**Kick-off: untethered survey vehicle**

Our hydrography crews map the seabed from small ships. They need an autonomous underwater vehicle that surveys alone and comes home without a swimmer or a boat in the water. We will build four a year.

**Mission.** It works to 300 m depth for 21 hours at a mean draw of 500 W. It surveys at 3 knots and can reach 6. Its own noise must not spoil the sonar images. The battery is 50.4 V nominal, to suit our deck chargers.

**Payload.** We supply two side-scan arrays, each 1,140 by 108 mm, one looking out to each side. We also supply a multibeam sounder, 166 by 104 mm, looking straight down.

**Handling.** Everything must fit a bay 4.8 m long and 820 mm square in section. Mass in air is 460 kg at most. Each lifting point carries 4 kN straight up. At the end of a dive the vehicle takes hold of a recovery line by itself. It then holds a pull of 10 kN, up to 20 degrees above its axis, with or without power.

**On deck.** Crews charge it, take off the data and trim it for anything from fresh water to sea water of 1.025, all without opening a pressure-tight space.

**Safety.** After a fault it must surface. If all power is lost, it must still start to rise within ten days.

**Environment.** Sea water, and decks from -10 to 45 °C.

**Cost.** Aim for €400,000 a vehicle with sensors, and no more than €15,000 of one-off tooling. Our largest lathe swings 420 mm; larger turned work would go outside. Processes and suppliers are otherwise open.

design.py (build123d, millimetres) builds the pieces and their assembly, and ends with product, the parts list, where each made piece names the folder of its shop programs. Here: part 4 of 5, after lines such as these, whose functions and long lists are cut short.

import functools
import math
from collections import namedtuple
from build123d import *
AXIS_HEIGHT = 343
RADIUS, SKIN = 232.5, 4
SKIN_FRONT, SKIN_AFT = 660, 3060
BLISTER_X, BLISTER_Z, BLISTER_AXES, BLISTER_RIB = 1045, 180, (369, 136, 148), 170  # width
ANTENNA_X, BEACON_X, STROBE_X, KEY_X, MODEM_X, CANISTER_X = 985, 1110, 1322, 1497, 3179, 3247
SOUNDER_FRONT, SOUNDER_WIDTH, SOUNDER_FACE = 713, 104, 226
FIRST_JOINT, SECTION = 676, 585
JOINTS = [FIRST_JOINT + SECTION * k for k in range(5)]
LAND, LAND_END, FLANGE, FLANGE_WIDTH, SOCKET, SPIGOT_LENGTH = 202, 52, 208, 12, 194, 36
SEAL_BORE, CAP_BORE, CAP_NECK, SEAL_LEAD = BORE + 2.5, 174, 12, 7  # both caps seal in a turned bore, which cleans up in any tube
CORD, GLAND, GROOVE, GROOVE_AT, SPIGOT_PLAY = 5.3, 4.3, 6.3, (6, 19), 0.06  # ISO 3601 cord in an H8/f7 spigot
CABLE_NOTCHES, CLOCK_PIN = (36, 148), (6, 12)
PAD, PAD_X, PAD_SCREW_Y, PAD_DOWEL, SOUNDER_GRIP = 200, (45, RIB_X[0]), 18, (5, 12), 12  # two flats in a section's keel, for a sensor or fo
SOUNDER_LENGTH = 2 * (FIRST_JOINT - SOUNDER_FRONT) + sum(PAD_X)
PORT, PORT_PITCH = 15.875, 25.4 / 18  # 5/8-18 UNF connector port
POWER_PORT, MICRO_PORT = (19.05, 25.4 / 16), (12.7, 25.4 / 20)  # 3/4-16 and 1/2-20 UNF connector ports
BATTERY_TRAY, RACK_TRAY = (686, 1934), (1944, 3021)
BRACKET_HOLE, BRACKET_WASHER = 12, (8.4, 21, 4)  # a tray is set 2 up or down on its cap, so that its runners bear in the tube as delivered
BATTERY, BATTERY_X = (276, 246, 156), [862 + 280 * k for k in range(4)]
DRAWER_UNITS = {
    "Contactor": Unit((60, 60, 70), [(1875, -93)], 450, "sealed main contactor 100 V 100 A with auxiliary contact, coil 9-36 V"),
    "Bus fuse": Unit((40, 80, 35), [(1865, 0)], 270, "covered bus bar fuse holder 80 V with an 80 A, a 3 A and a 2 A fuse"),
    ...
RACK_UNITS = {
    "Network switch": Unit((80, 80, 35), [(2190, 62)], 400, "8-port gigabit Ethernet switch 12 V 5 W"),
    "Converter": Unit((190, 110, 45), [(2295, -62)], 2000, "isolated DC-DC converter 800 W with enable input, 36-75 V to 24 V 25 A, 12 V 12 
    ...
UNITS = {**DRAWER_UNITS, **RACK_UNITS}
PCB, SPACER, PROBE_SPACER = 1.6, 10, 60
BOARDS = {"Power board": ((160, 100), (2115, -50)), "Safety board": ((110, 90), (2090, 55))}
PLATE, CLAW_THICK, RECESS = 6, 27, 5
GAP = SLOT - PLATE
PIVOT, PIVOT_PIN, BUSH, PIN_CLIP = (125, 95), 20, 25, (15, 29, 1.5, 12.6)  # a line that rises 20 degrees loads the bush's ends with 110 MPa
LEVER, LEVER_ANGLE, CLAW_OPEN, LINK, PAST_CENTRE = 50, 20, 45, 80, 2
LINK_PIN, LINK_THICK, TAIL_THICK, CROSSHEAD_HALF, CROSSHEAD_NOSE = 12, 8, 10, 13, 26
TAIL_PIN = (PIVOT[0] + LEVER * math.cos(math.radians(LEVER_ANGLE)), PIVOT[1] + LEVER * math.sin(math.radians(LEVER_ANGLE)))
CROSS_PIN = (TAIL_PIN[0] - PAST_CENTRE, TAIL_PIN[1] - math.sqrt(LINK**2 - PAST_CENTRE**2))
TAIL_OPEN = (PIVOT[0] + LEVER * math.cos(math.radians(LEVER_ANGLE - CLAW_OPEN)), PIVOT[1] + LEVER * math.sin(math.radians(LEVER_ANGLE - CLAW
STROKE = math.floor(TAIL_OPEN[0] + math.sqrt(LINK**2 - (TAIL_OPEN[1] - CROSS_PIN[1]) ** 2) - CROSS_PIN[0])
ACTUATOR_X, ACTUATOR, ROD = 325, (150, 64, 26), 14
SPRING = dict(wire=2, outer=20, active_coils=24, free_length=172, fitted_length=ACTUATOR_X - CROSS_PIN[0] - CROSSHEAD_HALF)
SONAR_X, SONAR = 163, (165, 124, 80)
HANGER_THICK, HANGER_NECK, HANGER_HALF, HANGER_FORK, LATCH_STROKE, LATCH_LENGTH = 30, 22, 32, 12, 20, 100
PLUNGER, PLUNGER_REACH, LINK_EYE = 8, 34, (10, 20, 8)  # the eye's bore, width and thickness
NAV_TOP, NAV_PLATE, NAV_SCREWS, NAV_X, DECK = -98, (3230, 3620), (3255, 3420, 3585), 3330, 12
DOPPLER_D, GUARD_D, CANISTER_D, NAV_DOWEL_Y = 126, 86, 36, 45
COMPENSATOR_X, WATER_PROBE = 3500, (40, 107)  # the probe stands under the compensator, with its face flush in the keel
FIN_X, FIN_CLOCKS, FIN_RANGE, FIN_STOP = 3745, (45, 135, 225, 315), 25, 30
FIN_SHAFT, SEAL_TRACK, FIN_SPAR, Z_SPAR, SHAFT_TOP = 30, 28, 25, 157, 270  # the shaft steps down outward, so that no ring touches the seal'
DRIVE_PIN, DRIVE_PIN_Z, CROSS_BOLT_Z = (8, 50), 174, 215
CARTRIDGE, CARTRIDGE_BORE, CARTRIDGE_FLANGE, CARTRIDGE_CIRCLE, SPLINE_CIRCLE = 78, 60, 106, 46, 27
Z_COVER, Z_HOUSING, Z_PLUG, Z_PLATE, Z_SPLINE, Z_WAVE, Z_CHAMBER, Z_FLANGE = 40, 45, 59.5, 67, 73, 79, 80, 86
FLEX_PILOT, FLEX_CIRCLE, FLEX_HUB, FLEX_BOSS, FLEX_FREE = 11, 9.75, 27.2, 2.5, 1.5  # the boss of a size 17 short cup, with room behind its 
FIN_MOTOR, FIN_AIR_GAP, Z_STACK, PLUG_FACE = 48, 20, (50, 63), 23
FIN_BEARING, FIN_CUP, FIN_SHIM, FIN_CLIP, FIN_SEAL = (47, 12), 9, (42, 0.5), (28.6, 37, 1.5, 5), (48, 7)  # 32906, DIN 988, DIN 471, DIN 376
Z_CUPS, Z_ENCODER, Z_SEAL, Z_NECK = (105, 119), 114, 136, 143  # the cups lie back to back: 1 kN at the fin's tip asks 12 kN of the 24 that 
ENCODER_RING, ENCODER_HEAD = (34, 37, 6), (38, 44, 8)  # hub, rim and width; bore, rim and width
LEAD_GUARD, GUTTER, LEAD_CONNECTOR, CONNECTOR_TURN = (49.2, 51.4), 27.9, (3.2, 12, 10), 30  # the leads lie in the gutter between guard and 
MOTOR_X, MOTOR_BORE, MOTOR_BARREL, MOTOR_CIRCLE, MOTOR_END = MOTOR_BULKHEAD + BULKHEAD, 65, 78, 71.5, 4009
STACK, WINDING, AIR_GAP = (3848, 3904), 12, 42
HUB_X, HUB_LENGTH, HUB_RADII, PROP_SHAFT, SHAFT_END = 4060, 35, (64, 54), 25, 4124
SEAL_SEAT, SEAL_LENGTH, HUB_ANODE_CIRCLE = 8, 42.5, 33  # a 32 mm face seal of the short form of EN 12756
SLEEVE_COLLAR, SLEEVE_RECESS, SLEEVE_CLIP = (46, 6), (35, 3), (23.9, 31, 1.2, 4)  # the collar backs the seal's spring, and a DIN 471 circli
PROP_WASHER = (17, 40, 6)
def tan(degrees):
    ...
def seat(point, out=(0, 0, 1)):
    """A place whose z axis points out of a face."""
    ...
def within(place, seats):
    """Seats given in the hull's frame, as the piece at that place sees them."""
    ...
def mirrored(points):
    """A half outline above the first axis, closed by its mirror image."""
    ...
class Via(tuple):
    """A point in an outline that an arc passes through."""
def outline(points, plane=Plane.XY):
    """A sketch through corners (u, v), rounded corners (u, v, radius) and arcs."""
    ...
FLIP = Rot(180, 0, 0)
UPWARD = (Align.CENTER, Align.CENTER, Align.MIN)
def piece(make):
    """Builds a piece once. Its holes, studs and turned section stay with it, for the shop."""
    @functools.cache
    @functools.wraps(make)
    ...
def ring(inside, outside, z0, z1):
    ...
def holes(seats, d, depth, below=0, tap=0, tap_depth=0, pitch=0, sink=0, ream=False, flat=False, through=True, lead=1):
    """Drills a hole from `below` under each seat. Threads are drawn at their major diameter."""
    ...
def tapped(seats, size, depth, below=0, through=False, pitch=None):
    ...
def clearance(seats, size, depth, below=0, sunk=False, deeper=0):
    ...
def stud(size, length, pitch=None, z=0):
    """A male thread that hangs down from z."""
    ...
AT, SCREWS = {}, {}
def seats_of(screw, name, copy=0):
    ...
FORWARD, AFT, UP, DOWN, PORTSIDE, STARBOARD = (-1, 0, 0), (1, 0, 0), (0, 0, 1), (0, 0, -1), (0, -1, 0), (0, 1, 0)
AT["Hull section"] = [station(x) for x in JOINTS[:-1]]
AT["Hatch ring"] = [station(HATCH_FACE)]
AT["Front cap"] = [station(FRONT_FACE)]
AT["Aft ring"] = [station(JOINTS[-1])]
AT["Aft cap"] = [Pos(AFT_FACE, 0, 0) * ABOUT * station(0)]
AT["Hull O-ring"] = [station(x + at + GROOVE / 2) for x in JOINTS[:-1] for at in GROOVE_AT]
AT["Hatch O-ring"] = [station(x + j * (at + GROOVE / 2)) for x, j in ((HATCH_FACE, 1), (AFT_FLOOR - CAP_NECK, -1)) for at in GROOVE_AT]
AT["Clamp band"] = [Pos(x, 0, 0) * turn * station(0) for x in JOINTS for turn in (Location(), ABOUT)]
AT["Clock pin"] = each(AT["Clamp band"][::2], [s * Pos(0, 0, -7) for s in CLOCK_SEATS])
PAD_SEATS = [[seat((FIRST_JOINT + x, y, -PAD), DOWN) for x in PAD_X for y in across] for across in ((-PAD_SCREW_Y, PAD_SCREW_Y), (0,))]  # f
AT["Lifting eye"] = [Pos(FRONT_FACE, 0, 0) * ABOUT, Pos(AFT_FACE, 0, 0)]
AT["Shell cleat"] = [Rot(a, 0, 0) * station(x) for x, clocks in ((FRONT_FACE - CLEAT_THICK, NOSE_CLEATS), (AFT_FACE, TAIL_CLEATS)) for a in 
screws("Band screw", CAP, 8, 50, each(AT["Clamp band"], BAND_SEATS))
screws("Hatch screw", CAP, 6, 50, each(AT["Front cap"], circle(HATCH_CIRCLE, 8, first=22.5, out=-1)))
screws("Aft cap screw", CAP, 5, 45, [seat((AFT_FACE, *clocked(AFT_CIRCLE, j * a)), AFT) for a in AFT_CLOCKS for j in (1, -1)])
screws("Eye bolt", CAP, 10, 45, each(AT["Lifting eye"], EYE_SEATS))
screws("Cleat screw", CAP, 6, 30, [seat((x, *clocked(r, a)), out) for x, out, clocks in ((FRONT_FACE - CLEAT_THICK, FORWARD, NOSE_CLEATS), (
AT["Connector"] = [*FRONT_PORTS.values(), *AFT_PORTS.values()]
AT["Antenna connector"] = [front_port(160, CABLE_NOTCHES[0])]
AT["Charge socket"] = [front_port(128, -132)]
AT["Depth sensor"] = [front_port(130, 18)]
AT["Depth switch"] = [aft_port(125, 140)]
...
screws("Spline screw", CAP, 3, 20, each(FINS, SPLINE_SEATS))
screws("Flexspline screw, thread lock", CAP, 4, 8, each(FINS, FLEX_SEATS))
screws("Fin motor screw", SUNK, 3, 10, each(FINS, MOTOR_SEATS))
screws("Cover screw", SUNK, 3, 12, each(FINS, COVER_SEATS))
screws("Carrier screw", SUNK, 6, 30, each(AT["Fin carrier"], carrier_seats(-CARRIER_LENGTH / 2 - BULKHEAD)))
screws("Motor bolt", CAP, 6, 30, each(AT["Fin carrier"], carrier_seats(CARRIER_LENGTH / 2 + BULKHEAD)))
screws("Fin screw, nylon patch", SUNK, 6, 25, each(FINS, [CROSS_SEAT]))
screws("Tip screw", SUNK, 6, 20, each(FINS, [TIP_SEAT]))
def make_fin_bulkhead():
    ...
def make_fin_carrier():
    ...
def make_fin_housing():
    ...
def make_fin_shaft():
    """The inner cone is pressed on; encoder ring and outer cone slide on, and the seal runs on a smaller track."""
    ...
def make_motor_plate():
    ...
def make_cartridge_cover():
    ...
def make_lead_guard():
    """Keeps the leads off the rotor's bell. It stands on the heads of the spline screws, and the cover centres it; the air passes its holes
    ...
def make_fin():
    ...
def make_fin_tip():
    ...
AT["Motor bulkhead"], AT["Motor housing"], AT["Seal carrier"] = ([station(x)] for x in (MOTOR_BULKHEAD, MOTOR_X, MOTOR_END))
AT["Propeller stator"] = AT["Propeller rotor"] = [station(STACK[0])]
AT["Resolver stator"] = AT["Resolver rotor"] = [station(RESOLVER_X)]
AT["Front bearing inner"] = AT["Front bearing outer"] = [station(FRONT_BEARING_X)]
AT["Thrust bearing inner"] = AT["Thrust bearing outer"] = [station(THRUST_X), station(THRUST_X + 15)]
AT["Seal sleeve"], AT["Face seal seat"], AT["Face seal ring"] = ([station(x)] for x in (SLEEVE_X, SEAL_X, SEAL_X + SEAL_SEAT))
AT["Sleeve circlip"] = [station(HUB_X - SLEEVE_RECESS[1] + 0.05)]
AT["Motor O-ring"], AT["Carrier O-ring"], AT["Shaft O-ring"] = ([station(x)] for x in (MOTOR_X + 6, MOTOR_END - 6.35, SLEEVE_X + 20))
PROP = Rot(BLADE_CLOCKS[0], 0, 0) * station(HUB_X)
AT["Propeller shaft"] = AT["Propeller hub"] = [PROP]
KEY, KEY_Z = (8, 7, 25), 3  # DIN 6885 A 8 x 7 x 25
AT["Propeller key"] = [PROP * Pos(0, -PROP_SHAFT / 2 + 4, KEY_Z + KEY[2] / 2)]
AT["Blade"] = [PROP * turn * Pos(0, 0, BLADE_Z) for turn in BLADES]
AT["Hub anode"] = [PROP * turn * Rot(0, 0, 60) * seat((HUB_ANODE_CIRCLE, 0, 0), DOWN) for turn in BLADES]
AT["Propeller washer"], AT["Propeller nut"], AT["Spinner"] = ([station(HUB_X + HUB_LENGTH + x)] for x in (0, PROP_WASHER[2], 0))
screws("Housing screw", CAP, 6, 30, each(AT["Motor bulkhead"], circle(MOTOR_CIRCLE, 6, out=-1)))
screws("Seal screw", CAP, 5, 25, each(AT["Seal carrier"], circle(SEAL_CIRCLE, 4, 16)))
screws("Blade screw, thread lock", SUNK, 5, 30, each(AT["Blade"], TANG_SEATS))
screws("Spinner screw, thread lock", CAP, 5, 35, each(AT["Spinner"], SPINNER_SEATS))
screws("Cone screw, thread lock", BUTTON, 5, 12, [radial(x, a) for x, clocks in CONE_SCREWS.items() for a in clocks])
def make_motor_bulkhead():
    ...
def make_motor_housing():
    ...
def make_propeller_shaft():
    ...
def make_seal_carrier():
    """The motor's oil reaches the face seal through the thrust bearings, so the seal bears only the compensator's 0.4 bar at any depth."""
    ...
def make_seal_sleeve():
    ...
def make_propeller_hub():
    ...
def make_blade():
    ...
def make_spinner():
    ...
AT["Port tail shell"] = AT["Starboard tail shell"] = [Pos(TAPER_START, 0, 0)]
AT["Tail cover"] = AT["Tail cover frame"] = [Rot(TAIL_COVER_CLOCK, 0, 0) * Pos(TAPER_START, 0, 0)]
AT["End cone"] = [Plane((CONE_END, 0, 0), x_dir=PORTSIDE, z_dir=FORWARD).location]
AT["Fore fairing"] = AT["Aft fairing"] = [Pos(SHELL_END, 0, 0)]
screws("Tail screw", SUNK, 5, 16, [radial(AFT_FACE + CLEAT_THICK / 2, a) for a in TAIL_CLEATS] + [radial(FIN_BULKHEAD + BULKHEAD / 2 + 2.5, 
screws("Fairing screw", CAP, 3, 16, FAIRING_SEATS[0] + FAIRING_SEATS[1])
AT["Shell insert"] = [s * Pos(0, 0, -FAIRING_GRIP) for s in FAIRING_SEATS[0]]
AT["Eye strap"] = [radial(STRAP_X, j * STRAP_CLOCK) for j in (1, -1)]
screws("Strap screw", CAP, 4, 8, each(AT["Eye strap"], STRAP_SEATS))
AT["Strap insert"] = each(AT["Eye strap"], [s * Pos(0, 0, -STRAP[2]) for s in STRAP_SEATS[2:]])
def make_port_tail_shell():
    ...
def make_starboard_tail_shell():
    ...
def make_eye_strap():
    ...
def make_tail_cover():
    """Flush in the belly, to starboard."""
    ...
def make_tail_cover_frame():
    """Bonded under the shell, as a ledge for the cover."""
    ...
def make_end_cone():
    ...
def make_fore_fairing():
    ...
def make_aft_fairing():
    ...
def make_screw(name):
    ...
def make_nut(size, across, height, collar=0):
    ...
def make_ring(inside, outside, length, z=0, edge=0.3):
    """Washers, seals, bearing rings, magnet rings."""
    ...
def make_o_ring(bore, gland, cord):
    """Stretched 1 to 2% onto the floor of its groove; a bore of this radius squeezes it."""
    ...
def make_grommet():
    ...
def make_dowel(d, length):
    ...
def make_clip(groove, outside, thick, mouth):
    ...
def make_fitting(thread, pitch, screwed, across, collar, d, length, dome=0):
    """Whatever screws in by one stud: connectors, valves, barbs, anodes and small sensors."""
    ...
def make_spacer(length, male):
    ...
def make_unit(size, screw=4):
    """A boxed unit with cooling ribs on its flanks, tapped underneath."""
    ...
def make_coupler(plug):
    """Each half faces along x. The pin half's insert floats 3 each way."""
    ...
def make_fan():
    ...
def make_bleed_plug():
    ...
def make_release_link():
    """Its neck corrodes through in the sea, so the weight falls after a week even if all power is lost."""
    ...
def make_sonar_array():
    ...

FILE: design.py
@piece
def make_multibeam_sounder():
    screw_seats, (hole, slot) = seats_of("Sounder screw", "Multibeam sounder"), within(AT["Multibeam sounder"][0], PAD_SEATS[1])
    pocket = SOUNDER_FACE - PAD - SOUNDER_GRIP
    with BuildPart() as part:
        with Locations((0, 0, -PAD)):
            Box(SOUNDER_LENGTH, SOUNDER_WIDTH, SOUNDER_FACE - PAD, align=(Align.MIN, Align.CENTER, Align.MAX))
        holes(screw_seats, 9.5, pocket, below=-pocket, flat=True, through=False)
        clearance(screw_seats, 5, SOUNDER_GRIP)
        with BuildSketch(Plane.XY.offset(-PAD)):  # a hole for one dowel, a slot for the other
            with Locations((hole.position.X, 0)):
                Circle(PAD_DOWEL[0] / 2 + 0.01)
            with Locations((slot.position.X, 0)):
                SlotCenterToCenter(2, PAD_DOWEL[0] + 0.02)
        extrude(amount=-PAD_DOWEL[1] / 2 - 1, mode=Mode.SUBTRACT)
    return part.part


@piece
def make_avoidance_sonar():
    length, width, height = SONAR
    with BuildPart() as part:
        extrude(outline(mirrored([(-length / 2, 0), Via((4 - length / 2, width / 4)), (18 - length / 2, width / 2), (length / 2, width / 2, 8)])), height)
        Box(length - 30, width + 36, 6, align=UPWARD)
        clearance(SONAR_SEATS, 5, 6)
    return part.part


ROD_LENGTH = SPRING["fitted_length"] + 25


@piece
def make_claw_actuator():
    with BuildPart() as part:
        Box(*ACTUATOR, align=(Align.MIN, Align.CENTER, Align.MIN))
        fillet(part.edges().filter_by(Axis.X), 3)
        holes([seat((0, 0, GAP), FORWARD)], ROD + 0.1, 25 + STROKE, flat=True, through=False)
        tapped(ACTUATOR_SEATS, 5, 12, below=PLATE)
    return part.part


@piece
def make_latch_actuator():
    with BuildPart() as part:
        with BuildSketch():
            SlotCenterToCenter(44, 14)
        extrude(amount=5)
        Cylinder(14.5, LATCH_LENGTH, align=UPWARD)
        holes([FLIP], PLUNGER + 0.1, 30 + LATCH_STROKE, flat=True, through=False)
        clearance(LATCH_SEATS, 4, 5)
    return part.part


@piece
def make_drum(d, length, dome, name):
    """A round housing with its connector, and tapped holes in its base."""
    size, places = {"Modem": (5, MODEM_SEATS), "Inertial unit": (6, INERTIAL_SEATS), "Doppler log": (6, DOPPLER_SEATS)}[name]
    with BuildPart() as part:
        revolve(outline([(0, 0), (d / 2, 0), (d / 2, length, dome), (0, length)], Plane.XZ), Axis.Z)
        with Locations(*within(AT[name][0], [UNIT_PLUGS[name]])):
            Cylinder(9.5, SMALL_PLUG, align=UPWARD)
        tapped(places, size, 12, below=DECK)
        if name != "Modem":
            with BuildSketch():  # a hole for one dowel, a slot for the other
                with Locations((0, NAV_DOWEL_Y)):
                    Circle(3.01)
                with Locations((0, -NAV_DOWEL_Y)):
                    SlotCenterToCenter(2, 6.02, rotation=90)
            extrude(amount=9, mode=Mode.SUBTRACT)
    return part.part


@piece
def make_bottle(d, length):
    """A lying cylinder on a foot."""
    with BuildPart() as part:
        with Locations((0, 0, d / 2 + 4)):
            Cylinder(d / 2, length, rotation=(0, 90, 0))
        fillet(part.edges().filter_by(GeomType.CIRCLE), 3)
        Box(110, d / 2, d / 2, align=UPWARD)
        tapped(FOOT_SEATS, 6, 11, below=DECK)
    return part.part


@piece
def make_water_probe():
    """The passing water sweeps the open cell in its face."""
    d, length = WATER_PROBE
    with BuildPart() as part:
        revolve(outline([(0, 0), (d / 2, 0), (d / 2, length, 3), (0, length)], Plane.XZ), Axis.Z)
        Box(d / 2, 2 * d, 16, align=UPWARD)
        with Locations((0, 0, length)):
            Cylinder(4, d, rotation=(0, 90, 0), mode=Mode.SUBTRACT)
        tapped(PROBE_SEATS, 6, 11, below=DECK)
    return part.part


@piece
def make_encoder_head():
    """The groove in its rim lets its lead and the oil through to the port."""
    bore, outside, width = ENCODER_HEAD
    with BuildPart() as part:
        revolve(outline(ring(bore, outside - 0.06, -width / 2, width / 2), Plane.XZ), Axis.Z)
        with Locations((1.5 - outside / 2, 0, 0)):
            Box(4, 6, width, align=(Align.MAX, Align.CENTER, Align.CENTER), mode=Mode.SUBTRACT)
    return part.part


@piece
def make_encoder_ring():
    """Its hub stands on the inner bearing's cone."""
    (hub, outside, width), bore, foot = ENCODER_RING, FIN_SHAFT / 2 + 0.01, Z_CUPS[0] - Z_ENCODER
    with BuildPart() as part:
        revolve(outline([(bore, foot), (hub / 2, foot), (hub / 2, -width / 2), (outside / 2, -width / 2), (outside / 2, width / 2), (bore, width / 2)], Plane.XZ), Axis.Z)
    return part.part


@piece
def make_taper_ring(cup):
    """From the cup's back face; the cone is drawn with its rollers."""
    (outside, width), race = FIN_BEARING, lambda z: 20.6 + z * tan(12)
    wall = [(race(0), 0), (outside / 2, 0), (outside / 2, FIN_CUP), (race(FIN_CUP), FIN_CUP)]
    cone = [(FIN_SHAFT / 2, 0), (18, 0), (race(1) - 0.04, 1), (race(FIN_CUP) - 0.04, FIN_CUP), (19, width), (FIN_SHAFT / 2, width)]
    with BuildPart() as part:
        revolve(outline(wall if cup else cone, Plane.XZ), Axis.Z)
    return part.part


@piece
def make_lead_connector():
    with BuildPart() as part:
        Box(*LEAD_CONNECTOR, align=UPWARD)
    return part.part


@piece
def make_canister_socket():
    with BuildPart() as part:
        Cylinder(16, 20, align=UPWARD)
        stud(16, DECK + 11, 1.5)
        tapped([Pos(0, 0, 20)], 12, 12, pitch=1)
    return part.part


@piece
def make_fin_motor_stator():
    with BuildPart() as part:
        revolve(outline([(2.05, Z_STACK[0]), (FIN_AIR_GAP, Z_STACK[0]), (FIN_AIR_GAP, Z_STACK[1]), (FIN_MOTOR / 2, Z_STACK[1]), (FIN_MOTOR / 2, Z_PLATE), (7.98, Z_PLATE), (7.98, Z_PLATE + 3), (2.05, Z_PLATE + 3)], Plane.XZ), Axis.Z)
        tapped(MOTOR_SEATS, 3, 5.5, below=Z_SPLINE - Z_PLATE)
    return part.part


@piece
def make_fin_motor_rotor():
    (low, high), bell = Z_STACK, FIN_AIR_GAP + 0.5
    with BuildPart() as part:
        revolve(outline([(0, low - 4), (FIN_MOTOR / 2, low - 4), (FIN_MOTOR / 2, high - 0.5), (bell, high - 0.5), (bell, low - 1), (2, low - 1), (2, Z_WAVE), (0, Z_WAVE)], Plane.XZ), Axis.Z)
        with Locations((1.5, 0, Z_SPLINE)):
            Box(2, 4, 10, align=(Align.MIN, Align.CENTER, Align.MIN), mode=Mode.SUBTRACT)
    return part.part


@piece
def make_circular_spline():
    with BuildPart() as part:
        revolve(outline(ring(43.4, CARTRIDGE_BORE - 0.04, Z_SPLINE, Z_CHAMBER), Plane.XZ), Axis.Z)
        clearance(SPLINE_HOLES, 3, Z_CHAMBER - Z_SPLINE, below=Z_SPLINE - Z_PLATE)
    return part.part


@piece
def make_flexspline():
    with BuildPart() as part:
        revolve(outline([(FLEX_PILOT / 2, Z_FLANGE - FLEX_BOSS), (FLEX_HUB / 2, Z_FLANGE - FLEX_BOSS), (FLEX_HUB / 2, Z_FLANGE - 1), (20.5, Z_FLANGE - 1), (20.5, Z_SPLINE + 0.5), (21.5, Z_SPLINE + 0.5),
                         (21.5, Z_FLANGE), (FLEX_PILOT / 2, Z_FLANGE)], Plane.XZ), Axis.Z)
        clearance(FLEX_SEATS, 4, FLEX_BOSS)
    return part.part


@piece
def make_wave_generator():
    with BuildPart() as part:
        with BuildSketch(Plane.XY.offset(Z_SPLINE + 0.5)):
            Circle(2.015)  # bonded on the motor's shaft, whose flat drives it
            with Locations((1.515, 0)):
                Rectangle(2, 4, align=(Align.MIN, Align.CENTER), mode=Mode.SUBTRACT)
        with Locations((0, 0, Z_SPLINE + 0.5)):
            Cylinder(20.4, Z_WAVE - Z_SPLINE - 0.5, align=UPWARD)
        extrude(amount=Z_WAVE - Z_SPLINE, mode=Mode.SUBTRACT)
    return part.part


@piece
def make_propeller_stator():
    length = STACK[1] - STACK[0]
    turns = lambda z0, z1: [(MOTOR_BORE - 4, z0), (MOTOR_BORE - 4, z1, 4), (AIR_GAP + 2, z1, 4), (AIR_GAP + 2, z0)]
    with BuildPart() as part:
        revolve(outline([(AIR_GAP, 0), *turns(0, -WINDING)[::-1], (MOTOR_BORE - 0.03, 0), (MOTOR_BORE - 0.03, length), *turns(length, length + WINDING), (AIR_GAP, length)], Plane.XZ), Axis.Z)
    return part.part


@piece
def make_key():
    with BuildPart() as part:
        with BuildSketch(Plane((0, 0, 0), x_dir=UP, z_dir=PORTSIDE)):
            SlotOverall(KEY[2], KEY[0])
        extrude(amount=KEY[1])
    return part.part


CONNECTOR, SMALL_PLUG, BARB = 55, 36, 20  # how far each stands out
LATCH_UNIT = "oil-filled geared linear actuator 9-18 V 20 W, 250 N, 20 mm/s, with return spring and end switch"
FIN_BEARING_UNIT = "tapered roller bearing 32906, 30 x 47 x 12"
FIN_MOTOR_UNIT = "flat brushless torque motor 48 mm 24 V 90 W 0.3 Nm with Hall sensors"
Bought = namedtuple("Bought", "shape sold_as finish grams material", defaults=(None, None, None))
BOUGHT = {
    "Hull O-ring": Bought(lambda: make_o_ring(SOCKET, GLAND, CORD), "ORING 375x5.3", "black rubber", material="rubber NBR"),
    "Hatch O-ring": Bought(lambda: make_o_ring(SEAL_BORE, GLAND, CORD), "ORING 355x5.3", "black rubber", material="rubber NBR"),
    "Motor O-ring": Bought(lambda: make_o_ring(MOTOR_BORE, 2.35, 3), "ORING 124x3", "black rubber", material="rubber NBR"),
    "Cartridge O-ring": Bought(lambda: make_o_ring(CARTRIDGE_BORE / 2, 1.55, 2), "ORING 56x2", "black rubber", material="rubber NBR"),
    "Carrier O-ring": Bought(lambda: make_o_ring(26, 1.55, 2), "ORING 48x2", "black rubber", material="rubber NBR"),
    "Shaft O-ring": Bought(lambda: make_o_ring(PROP_SHAFT / 2, 1.55, 2), "ORING 21.5x2", "black rubber", material="rubber NBR"),
    "Connector": Bought(lambda: make_fitting(PORT, PORT_PITCH, 30, 22, 10, 19, CONNECTOR, 4), "wet-mate bulkhead connector 5/8-18 UNF with O-ring and keyed plug, 600 V", "black rubber", 110, "titanium grade 2"),
    "Antenna connector": Bought(lambda: make_fitting(PORT, PORT_PITCH, 30, 22, 10, 19, CONNECTOR, 4), "subsea bulkhead connector 5/8-18 UNF with three 50 ohm coaxial contacts, O-ring and keyed plug", "black rubber", 110, "titanium grade 2"),
    "Motor plug": Bought(lambda: make_fitting(*POWER_PORT, 26, 24, 10, 22, CONNECTOR, 4), "wet-mate power connector 3/4-16 UNF with O-ring and keyed plug, 600 V 70 A", "black rubber", 160, "titanium grade 2"),
    "Charge socket": Bought(lambda: make_fitting(PORT, PORT_PITCH, 30, 22, 10, 19, 45, 4), "wet-mate charging socket 5/8-18 UNF with O-ring and locked blanking plug, 600 V 50 A", "black rubber", 100, "titanium grade 2"),
    "Drive plug": Bought(lambda: make_fitting(*MICRO_PORT, 6.5, 19, 6, 18, SMALL_PLUG, 3), "wet-mate micro connector 1/2-20 UNF, 12 contacts, with O-ring and keyed plug, 300 V 10 A", "black rubber", 55, "titanium grade 2"),

    "Bleed plug": Bought(make_bleed_plug, "taper pipe plug DIN 906 M8x1 with thread sealant", "stainless steel", 2.6, "stainless steel 316"),
    "Hose barb": Bought(lambda: make_fitting(5, 0.8, 4, 8, 4, 5, BARB, 1), "hose barb M5 with sealing ring and hose clip", "stainless steel", 5, "stainless steel 316"),
    "Depth sensor": Bought(lambda: make_fitting(PORT, PORT_PITCH, 30, 22, 10, 19, 24, 2), "depth sensor 40 bar, 5/8-18 UNF with O-ring, 12 V", "titanium", 120, "titanium grade 2"),
    "Depth switch": Bought(lambda: make_fitting(PORT, PORT_PITCH, 30, 22, 10, 20, 28, 2), "pressure switch 28 V 5 A, closing at 0.2 bar, proof 40 bar, 5/8-18 UNF with O-ring", "stainless steel", 130, "stainless steel 316"),
    "Test switch": Bought(lambda: make_fitting(PORT, PORT_PITCH, 30, 22, 10, 20, 28, 2), "potted magnetic switch 28 V 5 A, normally open, proof 40 bar, 5/8-18 UNF with O-ring", "titanium", 70, "titanium grade 2"),
    "Vacuum port": Bought(lambda: make_fitting(PORT, PORT_PITCH, 30, 22, 8, 17, 20, 2), "vacuum test port with sealed cap, 5/8-18 UNF", "stainless steel", 90, "stainless steel 316"),
    "Relief valve": Bought(lambda: make_fitting(PORT, PORT_PITCH, 30, 22, 8, 20, 26, 2), "pressure relief vent valve 0.7 bar, 5/8-18 UNF", "stainless steel", 110, "stainless steel 316"),
    "Anode": Bought(lambda: make_fitting(8, None, 12, 0, 0, 26, 30, 5), "zinc anode 26 x 30 with M8 stud", "zinc", 115, "zinc"),
    "Hub anode": Bought(lambda: make_fitting(6, None, 9, 0, 0, 16, 20, 3), "zinc anode 16 x 20 with M6 stud", "zinc", 30, "zinc"),
    "Antenna": Bought(lambda: make_fitting(16, 1.5, 13, 0, 0, 76, 78, 22), "potted antenna for GNSS, Iridium, UHF and WiFi, 300 m, M16x1.5", "white plastic", 520),
    "Beacon": Bought(lambda: make_fitting(16, 1.5, 13, 0, 0, 60, 76, 12), "satellite recovery beacon with its own cells, 300 m, M16x1.5", "grey plastic", 380),
    "Strobe": Bought(lambda: make_fitting(16, 1.5, 14, 0, 0, 46, 8, 6), "potted LED recovery strobe 7 V 1 W, M16x1.5", "clear", 45),
    "Key switch": Bought(lambda: make_fitting(16, 1.5, 13, 0, 0, 26, 22, 6), "potted magnetic key switch (emergency stop), M16x1.5", "#3a3418 plastic", 45),
    "Jam nut": Bought(lambda: make_nut(16, 24, 8), "ISO4035 M16x1.5", "stainless steel", material="stainless steel 316"),
    "Sonar array": Bought(make_sonar_array, "side-scan sonar array 1140 x 108, piezoceramic in polyurethane, 300 m", "black plastic", 5200),
    "Multibeam sounder": Bought(make_multibeam_sounder, "multibeam sounder transducer 400 kHz, potted, 300 m", "black plastic", 1100),
    "Sounder dowel": Bought(lambda: make_dowel(*PAD_DOWEL), "ISO2338 5x12", "stainless steel", material="stainless steel 316"),
    "Battery": Bought(lambda: make_unit(BATTERY, 6), "lithium-ion battery module 50.4 V 53 Ah with fuse, protection and thermistors", "#28456e paint", 17500),
    "Coupler plug": Bought(lambda: make_coupler(True), "floating blind-mate drawer connector with guide pins, pin half, 100 V 80 A with signal and coaxial contacts", "grey plastic", 380),
    "Coupler socket": Bought(lambda: make_coupler(False), "blind-mate drawer connector, finger-safe socket half, 100 V 80 A with signal and coaxial contacts", "grey plastic", 360),
    **{name: Bought(functools.partial(make_unit, unit.size), unit.sold_as, "dark grey paint", unit.grams) for name, unit in UNITS.items()},
    "Fan": Bought(make_fan, "axial fan 80 x 80 x 25, 12 V 4 W, 100 m3/h, with speed signal", "black plastic", 90),
    "Bracket washer": Bought(lambda: make_ring(*BRACKET_WASHER), "heavy washer DIN 7349 for M8", "stainless steel", 9.1, "stainless steel 316"),
    "Rib insert": Bought(lambda: make_ring(5, 6, 10, -10, 0), "INSERT M5x10", "stainless steel", material="stainless steel 316"),
    "Guard insert": Bought(lambda: make_ring(5, 6, 10, -10, 0), "INSERT M5x10", "stainless steel", material="stainless steel 316"),
    "Window insert": Bought(lambda: make_ring(4, 5, 6, -6, 0), "INSERT M4x6", "stainless steel", material="stainless steel 316"),
    "Service insert": Bought(lambda: make_ring(4, 5, 6, -6, 0), "INSERT M4x6", "stainless steel", material="stainless steel 316"),
    "Shell insert": Bought(lambda: make_ring(3, 4, SKIN, -SKIN, 0), "INSERT M3x4", "stainless steel", material="stainless steel 316"),
    "Strap insert": Bought(lambda: make_ring(4, 5, SKIN, -SKIN, 0), "INSERT M4x4", "stainless steel", material="stainless steel 316"),
    "Grommet": Bought(make_grommet, "cable grommet for a 12 mm hole in 3 mm sheet", "black rubber", 1, "rubber EPDM"),
    "Board spacer": Bought(lambda: make_spacer(SPACER, True), "hex spacer M3 x 10, male-female", "brass", 2, "brass C360"),
    "Probe spacer": Bought(lambda: make_spacer(PROBE_SPACER, False), "hex spacer M3 x 60, female-female", "brass", 13, "brass C360"),
    "Avoidance sonar": Bought(make_avoidance_sonar, "forward-looking avoidance sonar 24 V 20 W, sealed to 300 m", "black plastic", 2900),
    "Claw actuator": Bought(make_claw_actuator, "oil-filled linear actuator 24 V 60 W, 400 N, 80 mm/s, ball screw with encoder", "black paint", 720),
    "Actuator rod": Bought(lambda: make_fitting(6, None, 8, 0, 0, ROD, ROD_LENGTH), "oil-filled linear actuator 24 V 60 W, 400 N, 80 mm/s, ball screw with encoder", "stainless steel", 200),
    "Claw sensor": Bought(lambda: make_fitting(12, 1, 13, 17, 4, 12, 28), "potted magnetic position sensor M12x1, 12 V", "stainless steel", 35, "stainless steel 316"),
    "Crosshead magnet": Bought(lambda: make_ring(0, 6, 3), "MAGNET 6x3"),
    "Clock pin": Bought(lambda: make_dowel(*CLOCK_PIN), "ISO2338 6x12", "stainless steel", material="stainless steel 316"),
    "Link pin": Bought(lambda: make_dowel(LINK_PIN, 26), "ISO2338 12x26", "stainless steel", material="stainless steel 316"),
    "Claw pin clip": Bought(lambda: make_clip(*PIN_CLIP), "E-clip DIN 6799 15", "stainless steel", 3.4, "stainless steel 316"),
    "Plate nut": Bought(lambda: make_nut(8, 13, 6.8, 2.4), "ISO7040 M8", "stainless steel", material="stainless steel 316"),
    "Latch actuator": Bought(make_latch_actuator, LATCH_UNIT, "black paint", 330),
    "Latch plunger": Bought(lambda: make_ring(0, PLUNGER, 30 + PLUNGER_REACH, -PLUNGER_REACH, 1), LATCH_UNIT, "stainless steel", 25),
    "Release link": Bought(make_release_link, "galvanic timed release, 7 days, 500 N, with eye and M8 stud", "zinc", 40, "zinc"),
    "Foam washer": Bought(lambda: make_ring(5.5, 18, 2), "large washer ISO 7094 for M5", "stainless steel", 3.6, "stainless steel 316"),
    "Nose foam washer": Bought(lambda: make_ring(6.6, 22, 2), "large washer ISO 7094 for M6", "stainless steel", 5.5, "stainless steel 316"),
    "Modem": Bought(lambda: make_drum(54, 138, 26, "Modem"), "acoustic modem 24 V 15 W, sealed to 300 m", "#e8c03a plastic", 750),
    "Inertial unit": Bought(lambda: make_drum(164, 160, 8, "Inertial unit"), "fibre-optic inertial navigation unit 24 V 20 W, sealed to 300 m", "titanium", 6500),
    "Doppler log": Bought(lambda: make_drum(DOPPLER_D, 114, 8, "Doppler log"), "Doppler velocity log 600 kHz 24 V 5 W, sealed to 300 m", "black plastic", 2400),
    "Navigation dowel": Bought(lambda: make_dowel(6, 28), "ISO2338 6x28", "stainless steel", material="stainless steel 316"),
    "Compensator": Bought(lambda: make_bottle(90, 160), "oil compensator 0.4 l, 0.4 bar, diaphragm and spring, six hose ports and level sensor 12 V", "grey plastic", 1400),
    "Water probe": Bought(make_water_probe, "conductivity, temperature and depth probe 12 V 1 W, sealed, with a flush open cell", "white plastic", 420),
    "Fill valve": Bought(lambda: make_fitting(10, None, DECK + 10, 17, 6, 14, 36, 2), "self-sealing oil fill coupling with cap, M10 bulkhead stud and hose barb", "stainless steel", 55, "stainless steel 316"),
    "Pinger": Bought(lambda: make_fitting(8, None, 12, 0, 0, 34, 100, 3), "emergency acoustic pinger 37.5 kHz with its own cell, sealed, M8 stud", "aluminium", 220),
    "Canister socket": Bought(make_canister_socket, "wet-mate Ethernet socket M16x1.5 for a data canister", "titanium", 90, "titanium grade 2"),
    "Data canister": Bought(lambda: make_fitting(12, 1, 10, 0, 0, CANISTER_D, 74, 10), "subsea solid-state data canister 2 TB 5 V, sealed", "titanium", 210, "titanium grade 2"),
    "Fin motor stator": Bought(make_fin_motor_stator, FIN_MOTOR_UNIT, "dark grey paint", 140),
    "Fin motor rotor": Bought(make_fin_motor_rotor, FIN_MOTOR_UNIT, "steel", 85),
    "Circular spline": Bought(make_circular_spline, "strain wave gear set size 17, 100:1, short cup", "steel", 65),
    "Flexspline": Bought(make_flexspline, "strain wave gear set size 17, 100:1, short cup", "steel", 25),
    "Wave generator": Bought(make_wave_generator, "strain wave gear set size 17, 100:1, short cup", "steel", 45),
    "Fin bearing inner": Bought(lambda: make_taper_ring(False), FIN_BEARING_UNIT, "steel", 48),
    "Fin bearing outer": Bought(lambda: make_taper_ring(True), FIN_BEARING_UNIT, "steel", 24),
    "Encoder ring": Bought(make_encoder_ring, "absolute magnetic ring encoder 5 V, 17 bit, four-wire RS-485", "dark grey plastic", 22),
    "Encoder head": Bought(make_encoder_head, "absolute magnetic ring encoder 5 V, 17 bit, four-wire RS-485", "green plastic", 8),
    "Fin shim": Bought(lambda: make_ring(FIN_SHAFT + 0.1, *FIN_SHIM), "shim washer DIN 988 30 x 42 x 0.5", "steel", 2.7, "spring steel"),
    "Fin circlip": Bought(lambda: make_clip(*FIN_CLIP), "circlip DIN 471 30 x 1.5", "stainless steel", 3.3, "stainless spring steel 301"),
    "Fin seal": Bought(lambda: make_ring(SEAL_TRACK, *FIN_SEAL), "double-lip shaft seal 28 x 48 x 7", "black rubber", 14, "rubber NBR"),
    "Lead connector": Bought(make_lead_connector, "keyed micro strip connector pair, 14 contacts of 3 A, two to each phase", "black plastic", 1),
    "Lead grommet": Bought(lambda: make_ring(2.2, 3.6, Z_SPLINE - Z_PLATE, 0, 0), "cable sleeve grommet 2.2 x 3.6 x 6", "black rubber", 0.1, "rubber NBR"),
    "Drive pin": Bought(lambda: make_dowel(*DRIVE_PIN), "ISO2338 8x50", "stainless steel", material="stainless steel 316"),
    "Propeller stator": Bought(make_propeller_stator, "frameless brushless motor 130 x 56, 48 V 1300 W, 13 Nm, with thermistor", "copper", 3700),
    "Propeller rotor": Bought(lambda: make_ring(30, 2 * AIR_GAP - 1.6, STACK[1] - STACK[0]), "frameless brushless motor 130 x 56, 48 V 1300 W, 13 Nm, with thermistor", "steel", 1700),
    "Resolver stator": Bought(lambda: make_ring(21, 36.94, 11), "frameless resolver size 15", "copper", 45),
    "Resolver rotor": Bought(lambda: make_ring(12, 20.4, 12), "frameless resolver size 15", "steel", 18),
    "Front bearing inner": Bought(lambda: make_ring(20, 27, 12), "BEARING 6004"),
    "Front bearing outer": Bought(lambda: make_ring(27.6, 42, 12), "BEARING 6004"),
    "Thrust bearing inner": Bought(lambda: make_ring(25, 33.6, 15), "angular-contact ball bearing 7205, 25 x 52 x 15", "steel", 45),
    "Thrust bearing outer": Bought(lambda: make_ring(34.2, 52, 15), "angular-contact ball bearing 7205, 25 x 52 x 15", "steel", 85),
    "Face seal seat": Bought(lambda: make_ring(34, 48, SEAL_SEAT), "mechanical face seal 32 mm, silicon carbide with bellows and rubber cup", "dark grey plastic", 25),
    "Face seal ring": Bought(lambda: make_ring(32, 46, SEAL_LENGTH - SEAL_SEAT), "mechanical face seal 32 mm, silicon carbide with bellows and rubber cup", "stainless steel", 90),
    "Sleeve circlip": Bought(lambda: make_clip(*SLEEVE_CLIP), "circlip DIN 471 25 x 1.2", "stainless steel", 1.9, "stainless steel 316"),
    "Propeller key": Bought(make_key, "parallel key DIN 6885 A 8 x 7 x 25", "stainless steel", 10, "stainless steel 316"),
    "Propeller washer": Bought(lambda: make_ring(*PROP_WASHER), "heavy washer DIN 7349 for M16", "stainless steel", 49, "stainless steel 316"),
    "Propeller nut": Bought(lambda: make_nut(16, 24, 14.8, 4.8), "ISO7040 M16", "stainless steel", material="stainless steel 316"),
}

YELLOW, BLACK, ANODISED = "#e6b722 paint", "#0c0c0e paint", "dark grey anodised aluminium"
AL, SHEET, A4, TI, POM = "aluminium 6061-T6", "aluminium 5052-H32", "stainless steel 316", "titanium grade 2", "acetal (POM)"
Made = namedtuple("Made", "shape material finish")
MADE = {
    "Hull section": Made(make_hull_section, AL, ANODISED),
    "Hatch ring": Made(make_hatch_ring, AL, ANODISED),
    "Aft ring": Made(make_aft_ring, AL, ANODISED),
    "Front cap": Made(make_front_cap, AL, ANODISED),
    "Aft cap": Made(make_aft_cap, AL, ANODISED),
    "Clamp band": Made(make_clamp_band, AL, ANODISED),
    "Lifting eye": Made(make_lifting_eye, TI, "#6e6428 paint"),
    "Shell cleat": Made(make_shell_cleat, AL, ANODISED),
    "Blister cover": Made(make_blister_cover, SHEET, YELLOW),
    "Key cover": Made(make_key_cover, SHEET, YELLOW),
    "Middle cover": Made(make_middle_cover, SHEET, YELLOW),
    "Narrow cover": Made(make_narrow_cover, SHEET, YELLOW),
    "Aft cover": Made(make_aft_cover, SHEET, YELLOW),
    "Side panel": Made(make_side_panel, SHEET, YELLOW),
    "Front belly panel": Made(make_front_belly_panel, SHEET, YELLOW),
    "Belly panel": Made(make_belly_panel, SHEET, YELLOW),
    "Aft belly panel": Made(make_aft_belly_panel, SHEET, YELLOW),
    "Stringer": Made(make_stringer, AL, ANODISED),
    "Flank strip": Made(make_flank_strip, AL, BLACK),
    "Trim weight": Made(make_trim_weight, A4, "stainless steel"),
    "Blister": Made(make_blister, "ABS", YELLOW),
    "Blister rib": Made(make_blister_rib, "PETG", "black plastic"),
    "Battery tray": Made(make_battery_tray, SHEET, "aluminium"),
    "Rack tray": Made(make_rack_tray, SHEET, "aluminium"),
    "Runner": Made(make_runner, POM, "white plastic"),
    "Tray hoop": Made(make_tray_hoop, POM, "white plastic"),
    "Tray bracket": Made(make_tray_bracket, AL, "aluminium"),
    "Power board": Made(make_power_board, "FR4", "green plastic"),
    "Safety board": Made(make_safety_board, "FR4", "green plastic"),
    "Leak probe": Made(make_leak_probe, "FR4", "green plastic"),
    "Upper nose shell": Made(make_upper_nose_shell, "ABS", YELLOW),
    "Lower nose shell": Made(make_lower_nose_shell, "ABS", YELLOW),
    "Nose window": Made(make_nose_window, "resin", BLACK),
    "Upper claw plate": Made(make_upper_claw_plate, AL, YELLOW),
    "Lower claw plate": Made(make_lower_claw_plate, AL, YELLOW),
    "Root block": Made(make_root_block, AL, ANODISED),
    "Side strip": Made(make_side_strip, POM, "#ecc94a plastic"),
    "Slot filler": Made(make_slot_filler, "ASA", YELLOW),
    "Slot cleat": Made(make_slot_cleat, AL, ANODISED),
    "Claw": Made(make_claw, TI, YELLOW),
    "Claw bush": Made(make_claw_bush, "phosphor bronze", "bronze"),
    "Claw pin": Made(make_claw_pin, TI, "titanium"),
    "Toggle link": Made(make_toggle_link, A4, "stainless steel"),
    "Crosshead": Made(make_crosshead, TI, "titanium"),
    "Claw spring": Made(make_claw_spring, "stainless steel 304", "stainless steel"),
    "Weight hanger": Made(make_weight_hanger, AL, ANODISED),
    "Drop weight": Made(make_drop_weight, "mild steel S235", YELLOW),
    "Nose foam": Made(make_nose_foam, "foam", "#d9c9a0 plastic"),
    "Side frame": Made(make_side_frame, SHEET, ANODISED),
    "Modem shelf": Made(make_modem_shelf, AL, ANODISED),
    "Navigation plate": Made(make_navigation_plate, AL, ANODISED),
    "Modem guard": Made(make_modem_guard, "ASA", "#d8d2a8 plastic"),
    "Tail foam": Made(make_tail_foam, "foam", "#d9c9a0 plastic"),
    "Fin bulkhead": Made(make_fin_bulkhead, AL, ANODISED),
    "Fin carrier": Made(make_fin_carrier, AL, ANODISED),
    "Fin housing": Made(make_fin_housing, AL, ANODISED),
    "Fin shaft": Made(make_fin_shaft, A4, "stainless steel"),
    "Motor plate": Made(make_motor_plate, AL, "aluminium"),
    "Cartridge cover": Made(make_cartridge_cover, AL, ANODISED),
    "Fin": Made(make_fin, "ABS", BLACK),
    "Fin tip": Made(make_fin_tip, "ASA", "#ecc94a plastic"),
    "Motor bulkhead": Made(make_motor_bulkhead, AL, ANODISED),
    "Motor housing": Made(make_motor_housing, AL, ANODISED),
    "Propeller shaft": Made(make_propeller_shaft, A4, "stainless steel"),
    "Seal carrier": Made(make_seal_carrier, AL, ANODISED),
    "Seal sleeve": Made(make_seal_sleeve, A4, "stainless steel"),
    "Propeller hub": Made(make_propeller_hub, AL, YELLOW),
    "Blade": Made(make_blade, AL, "#4a4420 paint"),
    "Spinner": Made(make_spinner, POM, "#e6b722 plastic"),
    "Port tail shell": Made(make_port_tail_shell, "ABS", YELLOW),
    "Starboard tail shell": Made(make_starboard_tail_shell, "ABS", YELLOW),
    "End cone": Made(make_end_cone, SHEET, YELLOW),
    "Fore fairing": Made(make_fore_fairing, "resin", YELLOW),
    "Aft fairing": Made(make_aft_fairing, "resin", YELLOW),
    "Front side panel": Made(make_front_side_panel, SHEET, YELLOW),
    "Fan bracket": Made(make_fan_bracket, SHEET, "aluminium"),
    "Service cover": Made(make_service_cover, "resin", YELLOW),
    "Service frame": Made(make_service_frame, "resin", "grey plastic"),
    "Tail cover": Made(make_tail_cover, "resin", YELLOW),
    "Tail cover frame": Made(make_tail_cover_frame, "resin", "grey plastic"),
    "Hull foam": Made(make_hull_foam, "foam", "#d9c9a0 plastic"),
    "Keel plate": Made(make_keel_plate, A4, "stainless steel"),
    "Keel blank": Made(make_keel_blank, "PP", "white plastic"),
    "Keel cover": Made(make_keel_cover, "PETG", YELLOW),
    "Lead guard": Made(make_lead_guard, POM, "white plastic"),
    "Eye strap": Made(make_eye_strap, "ASA", "#3a3418 plastic"),
}


def shape(name):
    return make_screw(name) if name in SCREWS else {**MADE, **BOUGHT}[name].shape()

def placed(name):
    return [Pos(0, 0, AXIS_HEIGHT) * place * shape(name) for place in AT[name]]


# ================================================================ what moves together
def copies(name, *numbers):
    return [f"{name}-{k}" for k in numbers or range(1, len(AT[name]) + 1)]


def share(name, k, of):
    """The copies that belong to the k-th of several like assemblies."""
    count = len(AT[name]) // of
    return copies(name)[k * count : (k + 1) * count]


def between(name, front, aft):
    return [c for c, place in zip(copies(name), AT[name]) if front <= place.position.X < aft]


def place_of(copy):
    name, _, k = copy.rpartition("-")
    return AT[name][int(k) - 1]


def point(at):
    v = at.position if isinstance(at, Location) else Vector(at)
    return [round(v.X, 3), round(v.Y, 3), round(v.Z + AXIS_HEIGHT, 3)]


def way(of, sign=1):
    v = (Plane(of).z_dir if isinstance(of, Location) else Vector(of).normalized()) * sign
    return [round(c, 6) + 0.0 for c in v]


FIN_NAMES = ["upper port fin", "lower port fin", "lower starboard fin", "upper starboard fin"]
CLAW_NAMES = ["starboard", "port"]
WITH_FIN = ["Fin shaft", "Fin bearing inner", "Encoder ring", "Fin shim", "Fin circlip", "Flexspline", "Flexspline screw, thread lock", "Drive pin", "Fin", "Fin screw, nylon patch", "Fin tip", "Tip screw"]
WITH_PROPELLER = ["Propeller shaft", "Propeller rotor", "Resolver rotor", "Front bearing inner", "Thrust bearing inner", "Shaft O-ring", "Seal sleeve", "Face seal ring", "Sleeve circlip", "Propeller key",
                  "Propeller hub", "Hub anode", "Blade", "Blade screw, thread lock", "Propeller washer", "Propeller nut", "Spinner", "Spinner screw, thread lock"]
BODIES = {"hull": ["Hull section-1"], "propeller": [c for name in WITH_PROPELLER for c in copies(name)],
          "crosshead": ["Crosshead-1", "Crosshead magnet-1", "Actuator rod-1"], "plunger": ["Latch plunger-1"], "drop weight": ["Drop weight-1", "Release link-1"]}
JOINT_LIST = [
    {"name": "propeller", "type": "hinge", "on": "hull", "moves": "propeller", "at": point(PROP), "axis": way(AFT)},
    {"name": "claw drive", "type": "slide", "on": "hull", "moves": "crosshead", "at": point(AT["Claw actuator"][0] * Pos(0, 0, GAP)), "axis": way(AFT), "range": [0, STROKE]},
    {"name": "weight latch", "type": "slide", "on": "hull", "moves": "plunger", "at": point(AT["Latch plunger"][0]), "axis": way(FORWARD), "range": [0, LATCH_STROKE]},
    {"name": "weight drop", "type": "slide", "on": "hull", "moves": "drop weight", "at": point(AT["Drop weight"][0]), "axis": way(DOWN), "range": [0, 105], "after": {"weight latch": LATCH_STROKE},
     "comes_out": True, "holds_by": ["Latch plunger-1", "Release link-1"]},
]
DRIVES = [{"joint": "propeller", "by": ["Propeller stator-1", "Propeller rotor-1"], "rated": 13, "peak": 30, "speed": 720 * 6},
          {"joint": "claw drive", "by": ["Claw actuator-1", "Actuator rod-1"], "rated": 400, "peak": 600, "speed": 80},
          {"joint": "weight latch", "by": ["Latch actuator-1", "Latch plunger-1"], "rated": 250, "peak": 300, "speed": 20}]
LINK_SWING = math.ceil(180 - math.degrees(math.asin((TAIL_OPEN[1] - CROSS_PIN[1]) / LINK)) - LINK_TURN)
COUPLES, LOOPS = [], []
for k, fin in enumerate(FIN_NAMES):
    BODIES[fin] = [c for name in WITH_FIN for c in share(name, k, 4)]
    BODIES[f"{fin} rotor"] = [f"Fin motor rotor-{k + 1}", f"Wave generator-{k + 1}"]
    JOINT_LIST += [{"name": fin, "type": "hinge", "on": "hull", "moves": fin, "at": point(FINS[k] * Pos(0, 0, Z_ENCODER)), "axis": way(FINS[k]), "range": [-FIN_RANGE, FIN_RANGE]},
                   {"name": f"{fin} rotor", "type": "hinge", "on": "hull", "moves": f"{fin} rotor", "at": point(FINS[k] * Pos(0, 0, Z_PLATE)), "axis": way(FINS[k])}]
    COUPLES.append({"follows": f"{fin} rotor", "drive": fin, "ratio": -100, "between": [f"Wave generator-{k + 1}", f"Flexspline-{k + 1}"], "unit": True})
    DRIVES.append({"joint": fin, "by": [f"Fin motor stator-{k + 1}", f"Fin motor rotor-{k + 1}"], "rated": 20, "peak": 37, "speed": 30})  # at 25 degrees the flow asks 4 to 7 Nm at 3 knots, and 17 to 27 for the seconds of a hard turn at 6
for k, (side, j) in enumerate(zip(CLAW_NAMES, (1, -1))):
    BODIES[f"{side} claw"] = [f"Claw-{k + 1}", f"Claw bush-{k + 1}"]
    BODIES[f"{side} link"] = share("Toggle link", k, 2) + share("Link pin", k, 2)
    JOINT_LIST += [{"name": f"{side} claw", "type": "hinge", "on": "hull", "moves": f"{side} claw", "at": point(AT["Claw"][k]), "axis": [0, 0, -j], "range": [-0.1, CLAW_OPEN]},  # under 0 as its link passes centre
                   {"name": f"{side} link", "type": "hinge", "on": "crosshead", "moves": f"{side} link", "at": point((CROSS_PIN[0], j * CROSS_PIN[1], 0)), "axis": [0, 0, j], "range": [0, LINK_SWING]}]
    LOOPS.append({"between": [f"{side} link", f"{side} claw"], "at": point((TAIL_PIN[0], j * TAIL_PIN[1], 0)), "axis": [0, 0, 1]})


def paired(first, second, how):
    many = len(AT[first]) // len(AT[second])
    return [[c, copies(second)[k // many], how] for k, c in enumerate(copies(first))]


HULL = ["Hatch ring-1", *copies("Hull section"), "Aft ring-1"]
JOINS = [
    *([band, end, "clamp"] for k in range(5) for band in share("Clamp band", k, 5) for end in HULL[k : k + 2]),
    *([pin, end, "press"] for k in range(5) for pin, end in zip(share("Clock pin", k, 5), HULL[k:])),
    *([pin, "Hull section-1", "press"] for pin in copies("Sounder dowel")),
    *([foam, hull, "glue"] for hull, joint in zip(HULL[1:], JOINTS[:-1]) for foam in between("Hull foam", joint, joint + SECTION)),
    *paired("Nose window", "Upper nose shell", "glue"), *paired("Window insert", "Nose window", "glue"),
    *paired("Service frame", "Lower nose shell", "glue"), *paired("Tail cover frame", "Starboard tail shell", "glue"),
    *([insert, frame, "glue"] for k, frame in enumerate(("Service frame-1", "Tail cover frame-1")) for insert in share("Service insert", k, 2)),
    # These knurled inserts are melted in with a hot tip, not pressed cold
    *([insert, rib, "press"] for rib, half in zip(copies("Blister rib"), ((BLISTER_X, KEY_X), (SKIN_FRONT, BLISTER_X))) for insert in between("Rib insert", *half)),
    *paired("Guard insert", "Modem guard", "press"),
    *([insert, shell, "press"] for insert, shell in zip(copies("Shell insert"), 2 * ["Port tail shell-1", "Starboard tail shell-1"])),
    *([insert, shell, "press"] for k, shell in enumerate(("Port tail shell-1", "Starboard tail shell-1")) for insert in share("Strap insert", k, 2)),
    *paired("Claw bush", "Claw", "press"), *paired("Claw pin clip", "Claw pin", "snap"), *paired("Crosshead magnet", "Crosshead", "glue"),
    *([pin, link, "press"] for k in (0, 1) for pin in share("Link pin", k, 2) for link in share("Toggle link", k, 2)),
    *paired("Navigation dowel", "Navigation plate", "press"),
    *paired("Fin bearing inner", "Fin shaft", "press")[::2], *paired("Fin bearing inner", "Fin shaft", "glue")[1::2],  # the outer cone is set in retaining compound
    *paired("Fin bearing outer", "Fin housing", "press"), *paired("Fin seal", "Fin housing", "press"),
    *paired("Encoder ring", "Fin shaft", "glue"), *paired("Encoder head", "Fin housing", "glue"), *paired("Wave generator", "Fin motor rotor", "glue"),
    *paired("Lead connector", "Motor plate", "glue"),
    *paired("Fin circlip", "Fin shaft", "snap"), *paired("Sleeve circlip", "Propeller shaft", "snap"),  # opened with pliers and let into their grooves
    *paired("Drive pin", "Fin shaft", "press"),
    *paired("Propeller stator", "Motor housing", "glue"), *paired("Propeller rotor", "Propeller shaft", "glue"),
    *paired("Resolver stator", "Motor bulkhead", "glue"), *paired("Resolver rotor", "Propeller shaft", "glue"),
    *paired("Front bearing inner", "Propeller shaft", "press"), *paired("Thrust bearing inner", "Propeller shaft", "press"),
    # These are pushed in by hand and grip by their rubber
    *paired("Face seal seat", "Seal carrier", "press"), *paired("Face seal ring", "Seal sleeve", "press"), *paired("Lead grommet", "Motor plate", "press"),
]


# ================================================================ order of assembly
def named(what):
    return [c for w in ([what] if isinstance(what, str) else what) for c in (copies(w) if w in AT else [w])]


def put(what, come_from=None, travel=0):
    return {"put": named(what), **({"from": way(come_from), "travel": travel} if travel else {})}


def along(what, travel, sign=1):
    """Steps that bring copies in along their own z axes, those of one direction together."""
    lots = {}
    for c in named(what):
        lots.setdefault(tuple(way(place_of(c), sign)), []).append(c)
    return [put(lot, direction, travel) for direction, lot in lots.items()]


def drive(what):
    """Screws go in along their axes."""
    lot = named(what)
    return along(lot, SCREWS[lot[0].rpartition("-")[0]].length + 6)


def group(name, steps, come_from, travel):
    return [{"group": name, "steps": steps}, put(f"@{name}", come_from, travel)]


def close_band(k):
    port, starboard = share("Clamp band", k, 5)
    return [*along(share("Clock pin", k, 5), 15), put(port, PORTSIDE, 240), put(starboard, STARBOARD, 240), *along(share("Band screw", k, 5), 200)]


def tray_steps(name, k):
    span = TRAYS[name]
    mine = lambda part: between(part, *span)
    return [put(name), put(mine("Grommet"), UP, 10), put(share("Runner", k, 2), DOWN, 50), *drive(mine("Runner screw")), put(mine("Probe spacer"), DOWN, 20), *drive(mine("Probe spacer screw")), put(mine("Leak probe"), DOWN, 20), *drive(mine("Probe screw")),
            put(f"Tray bracket-{k + 1}", DOWN, 50), *drive(share("Tray screw, thread lock", k, 2)), put(f"Tray hoop-{k + 1}", UP, 60), *drive(share("Hoop screw", k, 2))]


def cap_steps(name, k):
    half = (0, JOINTS[2]) if k == 0 else (JOINTS[2], NAV_X)
    return [put(name, AFT if k else FORWARD, 120), *along(share("Bracket washer", k, 2), 10), *drive(share("Bracket screw, thread lock", k, 2)), *along(between("Connector", *half) + between("Anode", *half), 40)]


def cartridge_steps(k):
    mine = lambda name: share(name, k, 4)
    out, inward = way(FINS[k]), way(FINS[k], -1)
    cones, cups = mine("Fin bearing inner"), mine("Fin bearing outer")
    return [put(mine("Fin housing")), put(cups[0], inward, 70), put(mine("Encoder head"), out, 40), put(cups[1], out, 40),
            *group(f"fin shaft {k + 1}", [put(mine("Fin shaft")), put(cones[0], out, 185), put(mine("Encoder ring"), out, 170)], inward, 240),
            put(cones[1], out, 160), put(mine("Fin shim"), out, 150), put(mine("Fin circlip"), out, 150), put(mine("Fin seal"), out, 145),
            put(mine("Circular spline") + mine("Flexspline"), inward, 50), *along(mine("Flexspline screw, thread lock"), 55),
            *group(f"fin motor {k + 1}", [put(mine("Motor plate")), put(mine("Lead grommet"), inward, 10), put(mine("Fin motor stator") + mine("Fin motor rotor"), inward, 30), *drive(mine("Fin motor screw")), put(mine("Wave generator"), out, 20)], inward, 45),
            *along(mine("Spline screw"), 50), *along([f"Drive plug-{k + 1}", f"Hose barb-{k + 1}"], 30), put(mine("Lead guard"), inward, 30), put(mine("Lead connector"), inward, 30),
            *group(f"cartridge cover {k + 1}", [put(mine("Cartridge cover")), put(mine("Cartridge O-ring"), out, 15), *along(f"Bleed plug-{k + 1}", 12)], inward, 20), *drive(mine("Cover screw"))]


def link_steps(k):
    lower, upper = share("Toggle link", k, 2)
    return [*group(f"toggle {k + 1}", [put(lower), put(share("Link pin", k, 2), UP, 20)], UP, 60)]


# O-rings are stretched over their lands, and each cable and hose goes in with the piece that it ends on
# Each drive is filled through its hose barb and bled at its plugs, a fin cartridge on the bench with its cover up.
HULL_ORDER = [
    put("Hull section-1"),
    *(step for k in (1, 2, 3) for step in (put(share("Hull O-ring", k, 4), AFT, 50), put(f"Hull section-{k + 1}", AFT, 60), *close_band(k))),
    put("Aft ring", AFT, 60), *close_band(4),
    *group("hatch ring", [put("Hatch ring"), put(share("Hull O-ring", 0, 4), AFT, 50)], FORWARD, 60), *close_band(0),
    *group("rack", [*tray_steps("Rack tray", 1), *along("Board spacer", 20), put(list(BOARDS), UP, 60), *drive("Board screw"), put(["Coupler plug", *RACK_UNITS], UP, 60),
                    *group("fans", [put("Fan bracket"), *along("Fan", 20), *drive("Fan screw")], UP, 60), *drive(between("Unit screw", *RACK_TRAY)),
                    *cap_steps("Aft cap", 1), *along(["Motor plug-2", "Depth switch", "Pinger"], 40), put(share("Hatch O-ring", 1, 2), FORWARD, 1200)], AFT, 1200), *drive("Aft cap screw"),
    *group("battery drawer", [*tray_steps("Battery tray", 0), put(["Battery", *DRAWER_UNITS], UP, 60), put("Coupler socket", AFT, 60), *drive("Battery screw, thread lock"), *drive(between("Unit screw", *BATTERY_TRAY)),
                              *cap_steps("Front cap", 0), *along(FRONT_FITTINGS, 40), put(share("Hatch O-ring", 0, 2), AFT, 1380)], FORWARD, 1400), *drive("Hatch screw"),
    put("Lifting eye", UP, 140), *drive("Eye bolt"), put(share("Shell cleat", 0, 2), FORWARD, 70), put(share("Shell cleat", 1, 2), AFT, 70), *drive("Cleat screw"),
]
NOSE_ORDER = [
    put("Weight hanger", FORWARD, 60), *drive("Hanger screw"), put(["Latch actuator", "Latch plunger"], FORWARD, 60), *drive("Latch screw"),
    *group("nose frame", [
        put("Lower claw plate"), *along("Claw sensor", 20), *link_steps(0), *link_steps(1),
        *(step for k in (1, 2) for step in group(f"claw {k}", [put(f"Claw-{k}"), put(f"Claw bush-{k}", UP, 35)], UP, 50)),
        *group("claw drive", [put(["Claw actuator", "Actuator rod"]), put("Claw spring", FORWARD, 160), put("Crosshead", FORWARD, 20), put("Crosshead magnet", DOWN, 15)], UP, 50), *drive("Actuator screw"),
        put(copies("Toggle link", 2, 4), UP, 30), put("Root block", UP, 90), put(["Side strip", "Slot filler"], UP, 90), put("Upper claw plate", UP, 60),
        *along("Claw pin", 60), put("Claw pin clip", FORWARD, 120), *drive("Plate bolt"), *along("Slot cleat", 30), *drive("Strip bolt"), *along("Plate nut", 20),
        put("Avoidance sonar", UP, 40), *drive("Sonar screw")], FORWARD, 200),
    *along("Root bolt", 120), *(step for k in range(3) for step in along(share("Nose foam", k, 3), 120)), *along("Nose foam washer", 10), *drive("Nose foam bolt"), *drive("Lower foam bolt"),
]
MOTOR_ORDER = [
    put("Motor housing"), put("Propeller stator", FORWARD, 120), *along(copies("Bleed plug", 5, 6, 7), 12),
    *group("propeller shaft", [put("Propeller shaft"), put("Propeller rotor", FORWARD, 110), put(["Front bearing inner", "Front bearing outer"], FORWARD, 40), put("Resolver rotor", FORWARD, 20)], FORWARD, 320),
    *group("motor bulkhead", [put("Motor bulkhead"), put("Resolver stator", AFT, 30), put("Motor O-ring", AFT, 20), *along(["Drive plug-5", "Motor plug-1", "Hose barb-5"], 35)], FORWARD, 50), *drive("Housing screw"),
    *(put([f"Thrust bearing inner-{k}", f"Thrust bearing outer-{k}"], AFT, 160) for k in (1, 2)), put("Shaft O-ring", AFT, 120),
    *group("seal carrier", [put("Seal carrier"), put("Face seal seat", AFT, 30), put("Carrier O-ring", FORWARD, 20)], AFT, 140), *drive("Seal screw"),
    *group("seal sleeve", [put("Seal sleeve"), put("Face seal ring", FORWARD, 70)], AFT, 140), put("Sleeve circlip", AFT, 75),
]
